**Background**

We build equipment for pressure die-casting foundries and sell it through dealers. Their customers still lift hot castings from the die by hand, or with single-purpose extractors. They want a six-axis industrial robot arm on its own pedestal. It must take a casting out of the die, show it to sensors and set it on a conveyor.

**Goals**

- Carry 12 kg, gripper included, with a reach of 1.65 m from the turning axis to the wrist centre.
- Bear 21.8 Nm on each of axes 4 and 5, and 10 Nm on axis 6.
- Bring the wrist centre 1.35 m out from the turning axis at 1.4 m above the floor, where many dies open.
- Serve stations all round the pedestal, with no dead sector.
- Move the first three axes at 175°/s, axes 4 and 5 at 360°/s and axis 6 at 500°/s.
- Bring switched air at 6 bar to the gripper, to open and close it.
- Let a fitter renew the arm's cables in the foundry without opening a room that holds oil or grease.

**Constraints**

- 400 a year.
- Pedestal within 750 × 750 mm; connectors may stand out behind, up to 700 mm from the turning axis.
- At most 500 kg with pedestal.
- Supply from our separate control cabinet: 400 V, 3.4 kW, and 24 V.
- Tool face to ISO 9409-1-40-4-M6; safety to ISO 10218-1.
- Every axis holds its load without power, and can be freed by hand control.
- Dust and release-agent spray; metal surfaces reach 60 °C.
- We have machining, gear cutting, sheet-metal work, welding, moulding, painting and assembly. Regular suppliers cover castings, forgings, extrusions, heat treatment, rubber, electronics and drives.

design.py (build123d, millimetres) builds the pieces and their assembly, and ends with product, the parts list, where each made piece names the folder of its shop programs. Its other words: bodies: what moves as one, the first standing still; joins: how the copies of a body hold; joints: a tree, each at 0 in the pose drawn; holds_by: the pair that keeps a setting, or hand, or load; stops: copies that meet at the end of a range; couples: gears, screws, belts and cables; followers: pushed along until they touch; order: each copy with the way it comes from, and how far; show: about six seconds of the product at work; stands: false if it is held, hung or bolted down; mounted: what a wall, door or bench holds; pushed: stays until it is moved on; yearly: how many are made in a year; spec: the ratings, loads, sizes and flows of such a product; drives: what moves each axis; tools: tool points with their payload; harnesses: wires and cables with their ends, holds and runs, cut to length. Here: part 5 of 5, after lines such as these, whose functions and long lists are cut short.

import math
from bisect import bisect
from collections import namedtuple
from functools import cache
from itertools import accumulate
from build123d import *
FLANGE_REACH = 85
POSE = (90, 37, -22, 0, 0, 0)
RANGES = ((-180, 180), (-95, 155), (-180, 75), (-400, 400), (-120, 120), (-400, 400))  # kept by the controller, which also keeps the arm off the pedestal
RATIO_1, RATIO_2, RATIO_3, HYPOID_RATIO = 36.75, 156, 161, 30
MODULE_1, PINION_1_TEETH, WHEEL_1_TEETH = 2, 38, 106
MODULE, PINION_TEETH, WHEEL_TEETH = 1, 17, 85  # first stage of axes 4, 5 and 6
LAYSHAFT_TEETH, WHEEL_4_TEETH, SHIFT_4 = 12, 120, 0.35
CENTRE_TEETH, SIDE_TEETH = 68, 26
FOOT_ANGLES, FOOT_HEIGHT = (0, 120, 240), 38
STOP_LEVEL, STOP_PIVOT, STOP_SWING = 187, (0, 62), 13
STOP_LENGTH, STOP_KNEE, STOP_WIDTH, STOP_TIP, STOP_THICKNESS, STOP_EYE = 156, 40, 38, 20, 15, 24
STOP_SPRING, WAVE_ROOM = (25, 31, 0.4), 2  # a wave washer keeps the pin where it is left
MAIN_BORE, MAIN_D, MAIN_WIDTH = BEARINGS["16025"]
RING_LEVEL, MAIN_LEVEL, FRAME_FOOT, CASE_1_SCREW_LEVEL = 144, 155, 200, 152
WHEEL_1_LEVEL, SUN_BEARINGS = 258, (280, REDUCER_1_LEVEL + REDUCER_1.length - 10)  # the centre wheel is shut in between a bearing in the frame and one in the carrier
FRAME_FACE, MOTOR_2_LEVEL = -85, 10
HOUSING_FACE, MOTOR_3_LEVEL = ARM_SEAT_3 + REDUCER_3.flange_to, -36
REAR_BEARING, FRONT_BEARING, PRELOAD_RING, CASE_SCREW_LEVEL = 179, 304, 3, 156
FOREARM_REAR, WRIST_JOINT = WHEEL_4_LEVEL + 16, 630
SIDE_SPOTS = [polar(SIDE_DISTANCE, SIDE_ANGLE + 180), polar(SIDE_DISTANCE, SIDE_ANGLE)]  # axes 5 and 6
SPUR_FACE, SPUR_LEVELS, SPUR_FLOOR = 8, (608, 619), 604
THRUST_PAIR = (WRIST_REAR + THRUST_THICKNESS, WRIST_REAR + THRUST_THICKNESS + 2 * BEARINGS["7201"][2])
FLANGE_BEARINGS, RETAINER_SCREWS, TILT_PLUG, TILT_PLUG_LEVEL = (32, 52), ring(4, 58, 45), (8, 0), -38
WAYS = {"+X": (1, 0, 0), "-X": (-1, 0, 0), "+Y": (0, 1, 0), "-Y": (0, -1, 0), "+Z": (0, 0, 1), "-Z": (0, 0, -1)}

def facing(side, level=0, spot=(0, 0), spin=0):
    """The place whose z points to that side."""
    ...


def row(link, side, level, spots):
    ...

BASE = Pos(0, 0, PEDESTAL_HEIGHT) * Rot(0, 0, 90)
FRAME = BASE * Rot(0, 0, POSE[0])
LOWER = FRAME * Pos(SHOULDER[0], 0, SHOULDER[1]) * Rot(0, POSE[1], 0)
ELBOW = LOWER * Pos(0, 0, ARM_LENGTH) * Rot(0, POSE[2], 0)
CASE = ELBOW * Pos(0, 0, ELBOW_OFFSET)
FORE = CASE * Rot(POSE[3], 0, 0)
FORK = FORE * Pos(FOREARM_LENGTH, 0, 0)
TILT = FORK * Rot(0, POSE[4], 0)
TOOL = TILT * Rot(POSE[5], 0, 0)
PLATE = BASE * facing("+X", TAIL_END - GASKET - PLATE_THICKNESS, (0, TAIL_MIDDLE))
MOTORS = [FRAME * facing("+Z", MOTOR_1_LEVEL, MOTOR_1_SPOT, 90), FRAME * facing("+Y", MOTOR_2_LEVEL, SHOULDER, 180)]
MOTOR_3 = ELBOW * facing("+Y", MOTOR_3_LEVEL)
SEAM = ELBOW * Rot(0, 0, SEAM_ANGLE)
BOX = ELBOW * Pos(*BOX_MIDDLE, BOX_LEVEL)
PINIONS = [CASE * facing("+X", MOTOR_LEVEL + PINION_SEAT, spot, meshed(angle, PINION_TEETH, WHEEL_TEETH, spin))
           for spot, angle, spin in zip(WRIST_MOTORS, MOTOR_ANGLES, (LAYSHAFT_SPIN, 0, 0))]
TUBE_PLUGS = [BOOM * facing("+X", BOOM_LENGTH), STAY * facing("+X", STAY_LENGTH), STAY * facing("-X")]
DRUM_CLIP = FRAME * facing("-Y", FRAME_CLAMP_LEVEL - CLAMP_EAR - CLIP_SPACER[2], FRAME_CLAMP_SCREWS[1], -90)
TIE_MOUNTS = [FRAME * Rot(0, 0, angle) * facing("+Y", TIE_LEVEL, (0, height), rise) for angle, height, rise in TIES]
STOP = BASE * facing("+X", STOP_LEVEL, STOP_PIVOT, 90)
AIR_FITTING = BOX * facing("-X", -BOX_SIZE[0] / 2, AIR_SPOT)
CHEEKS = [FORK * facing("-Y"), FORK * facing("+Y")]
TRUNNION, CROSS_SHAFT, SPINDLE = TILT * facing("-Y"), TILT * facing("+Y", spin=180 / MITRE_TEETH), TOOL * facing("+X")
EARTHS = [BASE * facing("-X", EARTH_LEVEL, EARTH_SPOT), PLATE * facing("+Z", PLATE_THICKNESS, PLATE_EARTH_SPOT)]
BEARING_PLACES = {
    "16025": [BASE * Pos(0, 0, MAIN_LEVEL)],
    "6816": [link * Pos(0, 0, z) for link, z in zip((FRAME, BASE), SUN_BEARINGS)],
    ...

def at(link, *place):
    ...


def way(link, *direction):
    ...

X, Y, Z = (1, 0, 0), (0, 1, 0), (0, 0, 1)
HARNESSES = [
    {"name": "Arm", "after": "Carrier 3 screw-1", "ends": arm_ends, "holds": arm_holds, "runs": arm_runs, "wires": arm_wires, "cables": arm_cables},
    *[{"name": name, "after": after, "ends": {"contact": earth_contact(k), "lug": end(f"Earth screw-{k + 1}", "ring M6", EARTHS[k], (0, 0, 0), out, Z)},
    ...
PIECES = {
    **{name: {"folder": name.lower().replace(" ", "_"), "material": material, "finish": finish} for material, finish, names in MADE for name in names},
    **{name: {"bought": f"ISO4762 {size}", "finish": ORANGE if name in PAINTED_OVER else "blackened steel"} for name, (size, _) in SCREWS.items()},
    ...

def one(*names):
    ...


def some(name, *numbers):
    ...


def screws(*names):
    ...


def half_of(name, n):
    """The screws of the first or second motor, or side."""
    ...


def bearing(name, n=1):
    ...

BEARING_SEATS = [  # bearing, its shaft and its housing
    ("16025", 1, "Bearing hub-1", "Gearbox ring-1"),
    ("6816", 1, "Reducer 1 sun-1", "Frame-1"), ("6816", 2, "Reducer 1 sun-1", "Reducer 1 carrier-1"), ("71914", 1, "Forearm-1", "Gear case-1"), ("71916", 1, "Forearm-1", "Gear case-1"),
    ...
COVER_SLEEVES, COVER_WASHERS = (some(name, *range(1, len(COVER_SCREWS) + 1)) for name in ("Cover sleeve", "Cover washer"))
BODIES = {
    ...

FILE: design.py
    "forearm": [*one("Forearm", "Wheel 4", "Preload ring", "Wrist housing"), *screws("Wheel 4 screw", "Wrist screw", "Wrist cap screw"), *some("Dowel", 5, 6),
                *[f"{name}-{n}" for name in ("Wrist cap", "Wrist cap O-ring", "Wrist seal", "Shaft seal", "Thrust ring", "Needle bearing", "Grease plug") for n in (1, 2)]],
    "tilt body": [*one("Tilt body", "Trunnion", "Tilt hub", "Hypoid wheel", "Bearing spacer", "Bearing retainer", "Flange seal"), *screws("Retainer screw", "Trunnion screw", "Tilt hub screw"),
                  *half_of("Hypoid wheel screw", 1), *some("Small dowel", 1, 2, 7), "Grease plug-3"],
    "flange": [*one("Tool flange", "Spindle", "Inner spacer"), *screws("Spindle screw"), "Mitre gear-2", "Cross pin-2", *some("Small dowel", 5, 6)],
    "centre wheel": one("Reducer 1 sun", "Wheel 1"),
    **{f"rotor {n}": [gear, *[f"{name}-{n}" for name in ("Motor shaft", "Magnet rotor", "Brake disc", "Resolver rotor")]] for n, gear in ((1, "Pinion 1-1"), (2, "Reducer 2 sun-1"))},
    "rotor 3": one("Motor 3 rotor", "Reducer 3 sun", "Motor 3 key", "Sun screw"),
    **{f"rotor {n}": [f"Wrist motor rotor-{n - 3}", f"Pinion {n}-1", f"Pinion pin-{n - 3}"] for n in (4, 5, 6)},
    "layshaft": one("Layshaft", "First wheel", "Layshaft spacer"),
    "hollow shaft": one("Hollow shaft", "Wheel 5", "Centre gear 5", "Centre seal"),
    "centre shaft": [*one("Centre shaft", "Centre gear 6"), "First wheel-2"],
    **{f"side shaft {n + 4}": [f"{name}-{n}" for name in ("Hypoid pinion", "Side gear", "Pinion spacer", "Pinion nut")] for n in (1, 2)},
    "cross shaft": [*one("Cross shaft", "Mitre gear", "Cross pin"), "Hypoid wheel-2", *half_of("Hypoid wheel screw", 2), *some("Small dowel", 3, 4)],
}
# Lip seals, needle cups, dowels, keys and slotted pins come with their own oversize, and are drawn at their nominal sizes; stators and the small motors' gears are shrunk in
PRESSED = [
    one("Cable tube", "Base"), one("Wheel 1", "Reducer 1 sun"), one("Tube seal", "Frame"), one("Frame grommet", "Frame"), one("Pinion 1", "Motor shaft"), ["Reducer 2 sun-1", "Motor shaft-2"],
    *[[f"{a}-{n}", f"{b}-{n}"] for n in (1, 2) for a, b in (("Stator", "Motor shell"), ("Motor shield", "Motor shell"), ("Motor seal", "Motor flange"),
                                                              ("Magnet rotor", "Motor shaft"), ("Brake disc", "Motor shaft"), ("Resolver rotor", "Motor shaft"))],
    one("Reducer 3 sun", "Motor 3 rotor"), *[[f"Pinion {n}-1", f"Wrist motor rotor-{n - 3}"] for n in (4, 5, 6)], one("First wheel", "Layshaft"), ["First wheel-2", "Centre shaft-1"],
    one("Wheel 5", "Hollow shaft"), one("Centre gear 5", "Hollow shaft"), one("Centre gear 6", "Centre shaft"), one("Forearm seal", "Gear case"),
    one("Neck seal", "Gear case"), *[[copy, "Forearm-1"] for copy in some("Shaft seal", 1, 2)], one("Centre seal", "Wheel 5"), one("Main seal", "Gearbox ring"), one("Stop axle", "Base"),
    one("Motor 3 key", "Motor 3 rotor"), *[[f"Pinion pin-{n}", f"Wrist motor rotor-{n}"] for n in (1, 2, 3)], *[[copy, "Housing cover-1"] for copy in COVER_SLEEVES],
    *[[f"{name}-{n}", home] for n in (1, 2) for name, home in (("Side gear", f"Hypoid pinion-{n}"), ("Cross pin", f"Mitre gear-{n}"), ("Wrist seal", "Wrist housing-1"),
                                                               ("Needle bearing", "Wrist housing-1"), ("Tube bush", "Cable tube-1"))],
    one("Mitre gear", "Cross shaft"), ["Mitre gear-2", "Spindle-1"], one("Flange seal", "Bearing retainer"), *[[f"Dowel-{n}", "Gear case-1" if n < 5 else "Forearm-1"] for n in range(1, 7)],
    *[[f"Tube plug-{n}", home] for n, home in enumerate(one("Hose boom", "Conduit stay", "Conduit stay"), 1)],
    *[[f"Small dowel-{n}", home] for n, home in enumerate(one("Trunnion", "Trunnion", "Cross shaft", "Cross shaft", "Spindle", "Spindle", "Trunnion"), 1)],
]
GLUED = [one("Cover gasket", "Arm housing"), one("Bearing 6900 inner", "Layshaft"), *[[f"Stator-{n}", f"Motor shell-{n}"] for n in (1, 2)]]
# these rings slide into place once the other ring is pressed home, so that no press works through the balls
SLIDING = ["Bearing 6900 inner-1", *some("Bearing 6900 outer", 2, 3, 4), "Bearing 6200 outer-1", *[f"Bearing {name} outer-{n}" for name in ("6205", "6816", "7001") for n in (1, 2)]]
for name, n, *homes in BEARING_SEATS:
    for bearing_ring, home in zip(bearing(name, n), homes):
        next(copies for copies in BODIES.values() if home in copies).append(bearing_ring)
        if bearing_ring not in SLIDING:
            PRESSED.append([bearing_ring, home])
WELDED = [some("Pedestal wall", 1, 2), *[[wall, other] for wall in some("Pedestal wall", 1, 2) for other in one("Pedestal sole", "Door frame", "Pedestal top")],
          one("Hose boom", "Valve box"), one("Conduit stay", "Valve box")]  # MIG fillets; the beads, and those that close the corners of hood and box, are not drawn

LINKS = ["base", "frame", "lower arm", "arm housing", "forearm", "tilt body", "flange"]
AXES = [(FRAME, (0, 0, MAIN_LEVEL + MAIN_WIDTH / 2), Z), (LOWER, (0, FRAME_FACE, 0), Y), (ELBOW, (0, HOUSING_FACE, 0), Y), (FORE, (FRONT_BEARING, 0, 0), X), (TILT, (0, 0, 0), Y), (TOOL, (FLANGE_BEARINGS[1], 0, 0), X)]
SHAFTS = [  # each turning shaft, the link that carries it, and a place whose z is its axis
    ("centre wheel", "frame", FRAME * Pos(0, 0, WHEEL_1_LEVEL)), ("rotor 1", "frame", MOTORS[0]), ("rotor 2", "frame", MOTORS[1]), ("rotor 3", "arm housing", MOTOR_3),
    *[(f"rotor {4 + k}", "arm housing", place) for k, place in enumerate(PINIONS)], ("layshaft", "arm housing", BEARING_PLACES["6900"][0]),
    ("hollow shaft", "forearm", FORE * facing("+X", FOREARM_REAR)), ("centre shaft", "forearm", FORE * facing("+X", SPUR_FLOOR)),
    *[(f"side shaft {5 + k}", "forearm", place) for k, place in enumerate(row(FORK, "+X", THRUST_PAIR[1], SIDE_SPOTS))], ("cross shaft", "tilt body", TILT * facing("+Y")),
]


def geared(follows, drive, ratio, follower, driver, **more):
    return {"follows": follows, "drive": drive, "ratio": ratio, "between": [follower, driver], **more}


FIRST_RATIO, SIDE_RATIO = -WHEEL_TEETH / PINION_TEETH, -SIDE_TEETH / CENTRE_TEETH
# Each train follows its own axis only. In the robot, rotors 5 and 6 also make -5 turns for each turn of axis 4,
# and the cross shaft turns along with axis 5; the controller adds these shares
# The teeth of the bought hypoid sets and reducers are not drawn
COUPLES = [
    geared("centre wheel", "axis 1", -RATIO_1, "Reducer 1 sun-1", "Reducer 1 carrier-1", unit=True),
    geared("rotor 1", "centre wheel", -WHEEL_1_TEETH / PINION_1_TEETH, "Pinion 1-1", "Wheel 1-1"),
    geared("rotor 2", "axis 2", RATIO_2, "Reducer 2 sun-1", "Reducer 2 carrier-1", unit=True),
    geared("rotor 3", "axis 3", -RATIO_3, "Reducer 3 sun-1", "Reducer 3 carrier-1", unit=True),
    geared("layshaft", "axis 4", -WHEEL_4_TEETH / LAYSHAFT_TEETH, "Layshaft-1", "Wheel 4-1"),
    geared("rotor 4", "layshaft", FIRST_RATIO, "Pinion 4-1", "First wheel-1"),
    geared("side shaft 5", "axis 5", HYPOID_RATIO, "Hypoid pinion-1", "Hypoid wheel-1", unit=True),
    geared("hollow shaft", "side shaft 5", SIDE_RATIO, "Centre gear 5-1", "Side gear-1"),
    geared("rotor 5", "hollow shaft", FIRST_RATIO, "Pinion 5-1", "Wheel 5-1"),
    geared("cross shaft", "axis 6", -1, "Mitre gear-1", "Mitre gear-2"),
    geared("side shaft 6", "cross shaft", -HYPOID_RATIO, "Hypoid pinion-2", "Hypoid wheel-2", unit=True),
    geared("centre shaft", "side shaft 6", SIDE_RATIO, "Centre gear 6-1", "Side gear-2"),
    geared("rotor 6", "centre shaft", FIRST_RATIO, "Pinion 6-1", "First wheel-2"),
]
# Rated: motor torque x ratio x 0.8 through the cycloidal reducers, x 0.92 through the spur gears; axis 6 is limited by its mitre gears, and axis 5 by what its hypoid set bears beside that.
# The controller limits the peaks to what gears and bearings bear. Motor 6 turns with axis 5 as well as axis 4, and only one is named
DRIVES = [
    {"joint": "axis 1", "by": one("Stator", "Magnet rotor"), "rated": 735, "peak": 2200, "speed": 175, "brake": True},
    {"joint": "axis 2", "by": ["Stator-2", "Magnet rotor-2"], "rated": 1120, "peak": 2750, "speed": 175, "brake": True},
    {"joint": "axis 3", "by": one("Motor 3", "Motor 3 rotor"), "rated": 410, "peak": 1100, "speed": 175, "brake": True},
    {"joint": "axis 4", "by": one("Wrist motor", "Wrist motor rotor"), "rated": 58, "peak": 90, "speed": 360, "brake": True},
    {"joint": "axis 5", "by": ["Wrist motor-2", "Wrist motor rotor-2"], "rated": 24, "peak": 48, "speed": 360, "brake": True, "with": "axis 4"},
    {"joint": "axis 6", "by": ["Wrist motor-3", "Wrist motor rotor-3"], "rated": 12, "peak": 20, "speed": 500, "brake": True, "with": "axis 4"},
]


# ---------------------------------------------------------------- order of assembly

def put(copies, link, side, travel):
    return {"put": [copies] if isinstance(copies, str) else copies, "from": way(link, *WAYS[side]), "travel": travel}


def tucked(copies, link, side, travel, aside, across):
    """Brought in from the side, then along its seat."""
    return {"put": copies, "path": [[round(length * v, 3) for v in way(link, *WAYS[s])] for s, length in ((side, travel), (aside, across))]}


def group(name, first, *rest):
    return {"group": name, "steps": [{"put": [first] if isinstance(first, str) else first}, *rest]}


def motor_steps(n, gear):
    motor = MOTORS[n - 1]
    return [
        group(f"rotor {n}", f"Motor shaft-{n}", put(f"Magnet rotor-{n}", motor, "+Z", 230), put(bearing("6205", n), motor, "-Z", 100)),
        group(f"shell {n}", f"Motor shell-{n}", put(f"Stator screw-{n}", motor, "-Y", 20), put(f"Stator-{n}", motor, "+Z", 180)),
        group(f"shield {n}", f"Motor shield-{n}", put(bearing("6204", n), motor, "+Z", 20)),
        group(f"motor {n}", f"Motor flange-{n}", put(f"Motor seal-{n}", motor, "+Z", 35), put(f"Wave spring-{n}", motor, "+Z", 30), put(f"@shell {n}", motor, "+Z", 30),
              put(half_of("Shell screw", n), motor, "-Z", 35), put(f"@rotor {n}", motor, "+Z", 320), put(f"@shield {n}", motor, "+Z", 85),
              put([f"Brake-{n}", f"Brake disc-{n}"], motor, "+Z", 60), put(half_of("Brake screw", n), motor, "+Z", 65), put([f"Resolver-{n}", f"Resolver rotor-{n}"], motor, "+Z", 35),
              put(half_of("Resolver screw", n), motor, "+Z", 35), put(f"Stator socket-{n}", motor, "+Z", 20), put(gear, motor, "-Z", 40), put(f"Motor O-ring-{n}", motor, "-Z", 75)),
    ]


ORDER = [
    *motor_steps(1, "Pinion 1-1"), *motor_steps(2, "Reducer 2 sun-1"),
    *[group(f"reducer {n}", one(f"Reducer {n} case", f"Reducer {n} carrier"), put(f"Reducer {n} O-ring-1", FRAME, side, 50)) for n, side in ((1, "-Z"), (2, "+Y"), (3, "+Y"))],
    group("bearing hub", "Bearing hub-1", put(bearing("16025"), FRAME, "+Z", 40), put("Hub O-ring-1", FRAME, "+Z", 15)),
    group("main bearing", "Gearbox ring-1", put("@bearing hub", FRAME, "+Z", 70), put("Main seal-1", FRAME, "-Z", 25), put("Nip ring-1", FRAME, "+Z", 30), put("Grease plug-4", FRAME, "+X", 30)),
    group("centre wheel", "Reducer 1 sun-1", put("Wheel 1-1", FRAME, "+Z", 40), put(bearing("6816"), FRAME, "+Z", 20), put(bearing("6816", 2), FRAME, "-Z", 20)),
    group("frame", "Frame-1", put("Tube seal-1", FRAME, "-Z", 110), put("@centre wheel", FRAME, "-Z", 110), put("Frame O-ring-1", FRAME, "-Z", 35),
          put("@reducer 1", FRAME, "-Z", 70), put("@main bearing", FRAME, "-Z", 30), put(screws("Case 1 screw"), FRAME, "-Z", 110), put("Blanking screw-1", FRAME, "+Z", 25),
          put("@reducer 2", FRAME, "-Y", 70), put(screws("Case 2 screw"), FRAME, "-Y", 75), put(some("Oil plug", 1, 2, 3, 4), FRAME, "+Y", 45),
          put("@motor 1", FRAME, "+Z", 80), put(half_of("Motor screw", 1), FRAME, "+Z", 290), put("@motor 2", FRAME, "+Y", 140), put(half_of("Motor screw", 2), FRAME, "+Y", 290),
          put("Frame grommet-1", FRAME, "+Y", 20), *[put(f"{name}-{n}", place, "+Z", 40) for n, place in enumerate(TIE_MOUNTS, 1) for name in ("Twin clip", "Twin clip screw")]),
    *[group(f"side shaft {n + 4}", f"Hypoid pinion-{n}", put(bearing("7201", 2 * n), FORK, "-X", 60), put(bearing("7201", 2 * n - 1), FORK, "-X", 50),
            *[put(f"{name}-{n}", FORK, "-X", 40) for name in ("Pinion spacer", "Thrust ring", "Side gear", "Pinion nut")]) for n in (1, 2)],
    group("trunnion", "Trunnion-1", put(some("Small dowel", 1, 2, 7), TILT, "-Y", 45)),
    group("tilt body", "Tilt body-1", put("Grease plug-3", TILT, "-X", 15)),
    group("tilt hub", "Tilt hub-1", put(bearing("6805"), TILT, "+Y", 15)),
    group("cross shaft", "Cross shaft-1", put(some("Small dowel", 3, 4), TILT, "+Y", 30), put("@tilt hub", TILT, "-Y", 70), put("Mitre gear-1", TILT, "-Y", 60), put("Cross pin-1", CROSS_SHAFT, "+X", 45),
          put(bearing("6900", 4), TILT, "-Y", 15)),
    group("spindle", "Spindle-1", put(some("Small dowel", 5, 6), TOOL, "+X", 15), put("Mitre gear-2", TOOL, "-X", 20), put("Cross pin-2", SPINDLE, "+X", 40),
          put(bearing("7906"), TOOL, "+X", 50), put(one("Inner spacer", "Bearing spacer"), TOOL, "+X", 40), put(bearing("7906", 2), TOOL, "+X", 30)),
    group("wrist", "Wrist housing-1", put(some("Needle bearing", 1, 2), FORK, "-X", 140), put("@tilt body", FORK, "+X", 110),
          put("@trunnion", FORK, "-Y", 60), put(screws("Trunnion screw"), FORK, "-Y", 55), put("@cross shaft", FORK, "+Y", 100), put(screws("Tilt hub screw"), FORK, "+Y", 55),
          *[step for n, cheek in enumerate(CHEEKS, 1) for step in (
              put(f"Wrist seal-{n}", cheek, "+Z", 45), put(f"@side shaft {n + 4}", FORK, "-X", 170), put(f"Hypoid wheel-{n}", cheek, "+Z", 30), put(half_of("Hypoid wheel screw", n), cheek, "+Z", 35),
              put(bearing("7001", n), cheek, "+Z", 15), put(f"Wrist cap O-ring-{n}", cheek, "+Z", 15), put(f"Wrist cap-{n}", cheek, "+Z", 15), put(half_of("Wrist cap screw", n), cheek, "+Z", 20),
              put(f"Grease plug-{n}", FORK, "+X", 30))],
          put("@spindle", TILT, "+X", 65), put("Bearing retainer-1", TILT, "+X", 20), put(screws("Retainer screw"), TILT, "+X", 20), put("Flange seal-1", TILT, "+X", 15),
          put("Tool flange-1", TILT, "+X", 20), put(screws("Spindle screw"), TILT, "+X", 30)),
    group("layshaft", "Layshaft-1", put("First wheel-1", CASE, "-X", 25), put(bearing("6900", 2), CASE, "-X", 15)),
    *[group(f"motor {n + 3}", [f"Wrist motor-{n}", f"Wrist motor rotor-{n}"], put(f"Pinion {n + 3}-1", CASE, "+X", 25), put(f"Pinion pin-{n}", PINIONS[n - 1], "+X", 25),
            put(f"Wrist motor O-ring-{n}", CASE, "+X", 55)) for n in (1, 2, 3)],
    group("forearm", "Gear case-1", put(some("Dowel", 1, 2, 3, 4), CASE, "-X", 15), put(some("Oil plug", 7, 8), CASE, "+Y", 20), put("Neck seal-1", CASE, "-X", 105),
          put(bearing("71914"), CASE, "-X", 90), put(bearing("6900"), CASE, "-X", 75),
          put(bearing("71916"), CASE, "+X", 45), put("Forearm seal-1", CASE, "+X", 25), put("Forearm-1", CASE, "+X", 180), put(some("Dowel", 5, 6), CASE, "+X", 15), put("Shaft seal-1", CASE, "-X", 85),
          put(bearing("6905"), CASE, "-X", 75), put("Layshaft spacer-1", CASE, "-X", 70), put("Preload ring-1", CASE, "-X", 70), put("Wheel 4-1", CASE, "-X", 70), put(screws("Wheel 4 screw"), CASE, "-X", 75), put("Hollow shaft-1", CASE, "+X", 500),
          put("Shaft seal-2", CASE, "+X", 60), put(bearing("6905", 2), CASE, "+X", 45), put("Centre gear 5-1", CASE, "+X", 35), put("Wheel 5-1", CASE, "-X", 70), put("Centre seal-1", CASE, "-X", 45), put("Centre shaft-1", CASE, "+X", 530),
          put("Centre gear 6-1", CASE, "+X", 30), put(bearing("6200"), CASE, "+X", 20), put("First wheel-2", CASE, "-X", 40), put(bearing("6900", 3), CASE, "-X", 15),
          put("@layshaft", CASE, "-X", 75), put("Motor plate-1", CASE, "-X", 20), put(screws("Motor plate screw"), CASE, "-X", 30),
          *[put(f"@motor {n}", CASE, "-X", 60) for n in (4, 5, 6)], put(screws("Wrist motor screw"), CASE, "-X", 180), put("@wrist", CASE, "+X", 40),
          *[tucked(half_of("Wrist screw", n), CASE, "-X", 45, side, 120) for n, side in ((1, "+Z"), (2, "-Z"))]),
    group("motor 3", one("Motor 3", "Motor 3 rotor"), put("Motor 3 key-1", MOTOR_3, "+Y", 45), put("Reducer 3 sun-1", MOTOR_3, "-Z", 35), put("Sun screw-1", MOTOR_3, "-Z", 50),
          put("Motor 3 O-ring-1", MOTOR_3, "-Z", 75)),
    group("upper arm", "Arm housing-1", put("@reducer 3", ELBOW, "-Y", 45), put(screws("Case 3 screw"), ELBOW, "-Y", 70), put("Oil plug-9", ELBOW, "-Z", 25),
          put("@motor 3", ELBOW, "+Y", 210), put(screws("Motor 3 screw"), ELBOW, "+Y", 220), put("Elbow gland-1", ELBOW, "+X", 20), put("@forearm", ELBOW, "+X", 190), put(screws("Gear case screw"), ELBOW, "+X", 75)),
    *[group(f"earth screw {n}", f"Earth screw-{n}", put(f"Lock washer-{n}", place, "-Z", 15)) for n, place in enumerate(EARTHS, 1)],
    group("cable tube", "Cable tube-1", put("Tube bush-1", BASE, "-Z", 25), put("Tube bush-2", BASE, "+Z", 25)),
    group("stop pin", "Stop axle-1", put("Stop pin-1", STOP, "-Z", 65), put("Stop spring-1", STOP, "-Z", 50)),
    group("housing cover", "Housing cover-1", put(COVER_SLEEVES, SEAM, "-Y", 15)),
    group("connector plate", "Connector plate-1", put(one("Power socket", "Power insert"), PLATE, "-Z", 25), put(screws("Socket screw"), PLATE, "-Z", 35), put("Signal socket-1", PLATE, "-Z", 20),
          put("Socket nut-1", PLATE, "+Z", 20), put("@earth screw 2", PLATE, "+Z", 25), put("Battery-1", PLATE, "+Z", 20), put(screws("Battery screw"), PLATE, "+Z", 25), put(some("Standoff", 1, 2, 3, 4), PLATE, "+Z", 15),
          put("Measuring board-1", PLATE, "+Z", 20), put(screws("Board screw"), PLATE, "+Z", 20), put("Plate gasket-1", PLATE, "+Z", 40)),
    *[group(f"cap {n}", f"Motor cap-{n}", put([f"Power gland-{n}", f"Signal gland-{n}"], motor, "+X", 20)) for n, motor in enumerate(MOTORS, 1)],
    group("lower arm", "Lower arm-1", put(some("Carrier O-ring", 1, 2), LOWER, "+Y", 50)),
    group("robot", "Base-1", put("Release button-1", BASE, "+Z", 40), put("Oil plug-10", BASE, "-Z", 140), put("Deck O-ring-1", BASE, "+Z", 70), put("@stop pin", STOP, "+Z", 150),
          put("@frame", BASE, "+Z", 80), put(screws("Carrier 1 screw"), BASE, "-Z", 160), put("@cable tube", BASE, "-Z", 320),
          put("@lower arm", LOWER, "-Y", 40), put(screws("Carrier 2 screw"), LOWER, "-Y", 95), put(some("Buffer", 1, 2, 3, 4), LOWER, "+Y", 30), put(some("Oil plug", 5, 6), LOWER, "-Y", 30),
          put("@upper arm", LOWER, "+Y", 80), put(screws("Carrier 3 screw"), LOWER, "-Y", 70),
          put("Base cushion-1", BASE, "-Z", 70), put("Base clamp-1", BASE, "-Z", 70), put(screws("Base clamp screw"), BASE, "-Z", 80), put("Base cover-1", BASE, "-Z", 25), put(screws("Base cover screw"), BASE, "-Z", 30),
          put("@earth screw 1", BASE, "-X", 60), put(some("Clamp cushion", 1, 2, 3), LOWER, "-Y", 35), put(some("Cable clamp", 1, 2, 3), LOWER, "-Y", 35), put(screws("Clamp screw"), LOWER, "-Y", 40),
          *[put(copy, DRUM_CLIP, "+Z", 100) for copy in ("Clip spacer-1", "Conduit clip-6", "Spacer screw-1")],
          *[step for n, motor in enumerate(MOTORS, 1) for step in (put(f"@cap {n}", motor, "+Z", 65), put(half_of("Motor cap screw", n), motor, "+Z", 90))],
          put("@connector plate", BASE, "-X", 45), put(screws("Plate screw"), BASE, "-X", 25),
          put("Cover gasket-1", SEAM, "+Y", 200), put("@housing cover", SEAM, "+Y", 200), put(COVER_WASHERS, SEAM, "+Y", 200), put(screws("Cover screw"), SEAM, "+Y", 200)),

    group("valve box", "Valve box-1", put("Hose boom-1", BOX, "+X", 230), put("Conduit stay-1", BOX, "-Y", 40), *[put(f"Tube plug-{n}", place, "+Z", 15) for n, place in enumerate(TUBE_PLUGS, 1)],
          put("Conduit elbow-1", BOX, "-X", 20), put("Conduit nut-1", BOX, "+X", 15), put("Conduit fitting-1", BOX, "+X", 20), put("Conduit nut-2", BOX, "-X", 15),
          put("Air fitting-1", AIR_FITTING, "+Z", 20), put("Air fitting nut-1", AIR_FITTING, "-Z", 15), put("Conduit clip-5", BOX, "+Y", 20), put("Boom screw-1", BOX, "+Y", 80), put("Boom nut-1", BOX, "-Y", 35)),
    {"put": ["Pedestal sole-1"]}, put("Pedestal wall-1", BASE, "-Y", 320), put("Pedestal wall-2", BASE, "+Y", 320),
    put("Door frame-1", BASE, "-X", 30), put("Pedestal top-1", BASE, "+Z", 30), put("Conduit clip-4", BASE, "+Y", 20), put("Clip screw-4", BASE, "+Y", 60),
    put("@robot", BASE, "+Z", 60), *[tucked(some("Foot screw", 2 * k + 1, 2 * k + 2), BASE * Rot(0, 0, angle), "+Z", 62, "+X", 330) for k, angle in enumerate(FOOT_ANGLES)],
    put("Box bracket-1", ELBOW, "+Z", 130), put(screws("Bracket screw"), ELBOW, "-Y", 25), put("@valve box", BOX, "+Z", 30), put(screws("Box screw"), BOX, "+Z", 115),
    put(some("Conduit clip", 1, 2, 3), LOWER, "-Y", 20), put(some("Clip screw", 1, 2, 3), LOWER, "-Y", 60), put("Valve terminal-1", BOX, "+Z", 110), put(screws("Valve screw"), BOX, "+Z", 115),
    put("Box lid-1", BOX, "+Z", 20), *[tucked(half_of("Lid screw", n), BOX, "-Z", 15, side, 80) for n, side in ((1, "+Y"), (2, "-Y"))],
    put("Hood-1", BASE, "-X", 240), put(screws("Hood screw"), BASE, "+Z", 25),
    put("Pedestal panel-1", BASE, "-X", 30), put(screws("Panel screw"), BASE, "-X", 20), put("Panel grommet-1", BASE, "-X", 15),
]


def move(seconds, *angles):
    return {"move": {f"axis {k + 1}": angle - drawn for k, (angle, drawn) in enumerate(zip(angles, POSE))}, "seconds": seconds}


product = {
    "name": "Six-axis die-cast extraction robot",
    "yearly": 400,
    "pieces": PIECES,
    "bodies": BODIES,
    "joins": [*[[*pair, how] for how, pairs in (("press", PRESSED), ("weld", WELDED), ("glue", GLUED)) for pair in pairs], ["Panel grommet-1", "Pedestal panel-1", "snap"]],
    "joints": [*[{"name": f"axis {k + 1}", "type": "hinge", "on": LINKS[k], "moves": LINKS[k + 1], "at": at(link, *place), "axis": way(link, *axis), "range": [limit - POSE[k] for limit in RANGES[k]]}
                 for k, (link, place, axis) in enumerate(AXES)],
               *[{"name": name, "type": "hinge", "on": link, "moves": name, "at": at(place, 0, 0, 0), "axis": way(place, *Z)} for name, link, place in SHAFTS],
               {"name": "stop pin", "type": "hinge", "on": "base", "moves": "stop pin", "at": at(STOP, 0, 0, WAVE_ROOM + STOP_THICKNESS / 2), "axis": way(STOP, *Z),
                "range": [-STOP_SWING, STOP_SWING], "holds_by": one("Stop spring", "Stop pin")}],
    "stops": [{"joint": "stop pin", "at": angle, "between": one("Stop pin", "Base")} for angle in (-STOP_SWING, STOP_SWING)],
    "followers": [{"joint": "stop pin", "between": one("Stop pin", "Frame"), "pushed": True}],
    "couples": COUPLES,
    "drives": DRIVES,
    "tools": [{"on": "Tool flange-1", "at": at(TOOL, FLANGE_REACH, 0, 0), "payload_kg": 12}],
    "harnesses": HARNESSES,
    "order": ORDER,
    "show": [move(0.8, 90, 40, -28, 90, 85, 0), move(1.2, 90, -35, 35, 90, 85, 0), move(1, 0, -54, 54, 0, 0, 90), move(0.9, 0, -10, -5, 0, -60, -180),
             move(1.3, -45, 55, -10, 0, 70, 230), move(1.2, 40, -30, 25, 0, 0, 0), move(1, *POSE)],
    "spec": {"grams": 402000, "volts": 400, "watts": 3400, "mates": [["Tool flange-1", "PCD 40"]],
             "loads": [{"joint": "axis 4", "newton_metres": 21.8}, {"joint": "axis 5", "newton_metres": 21.8}, {"joint": "axis 6", "newton_metres": 10}]},
    "stands": False,
    "mounted": ["Pedestal sole-1"],
}
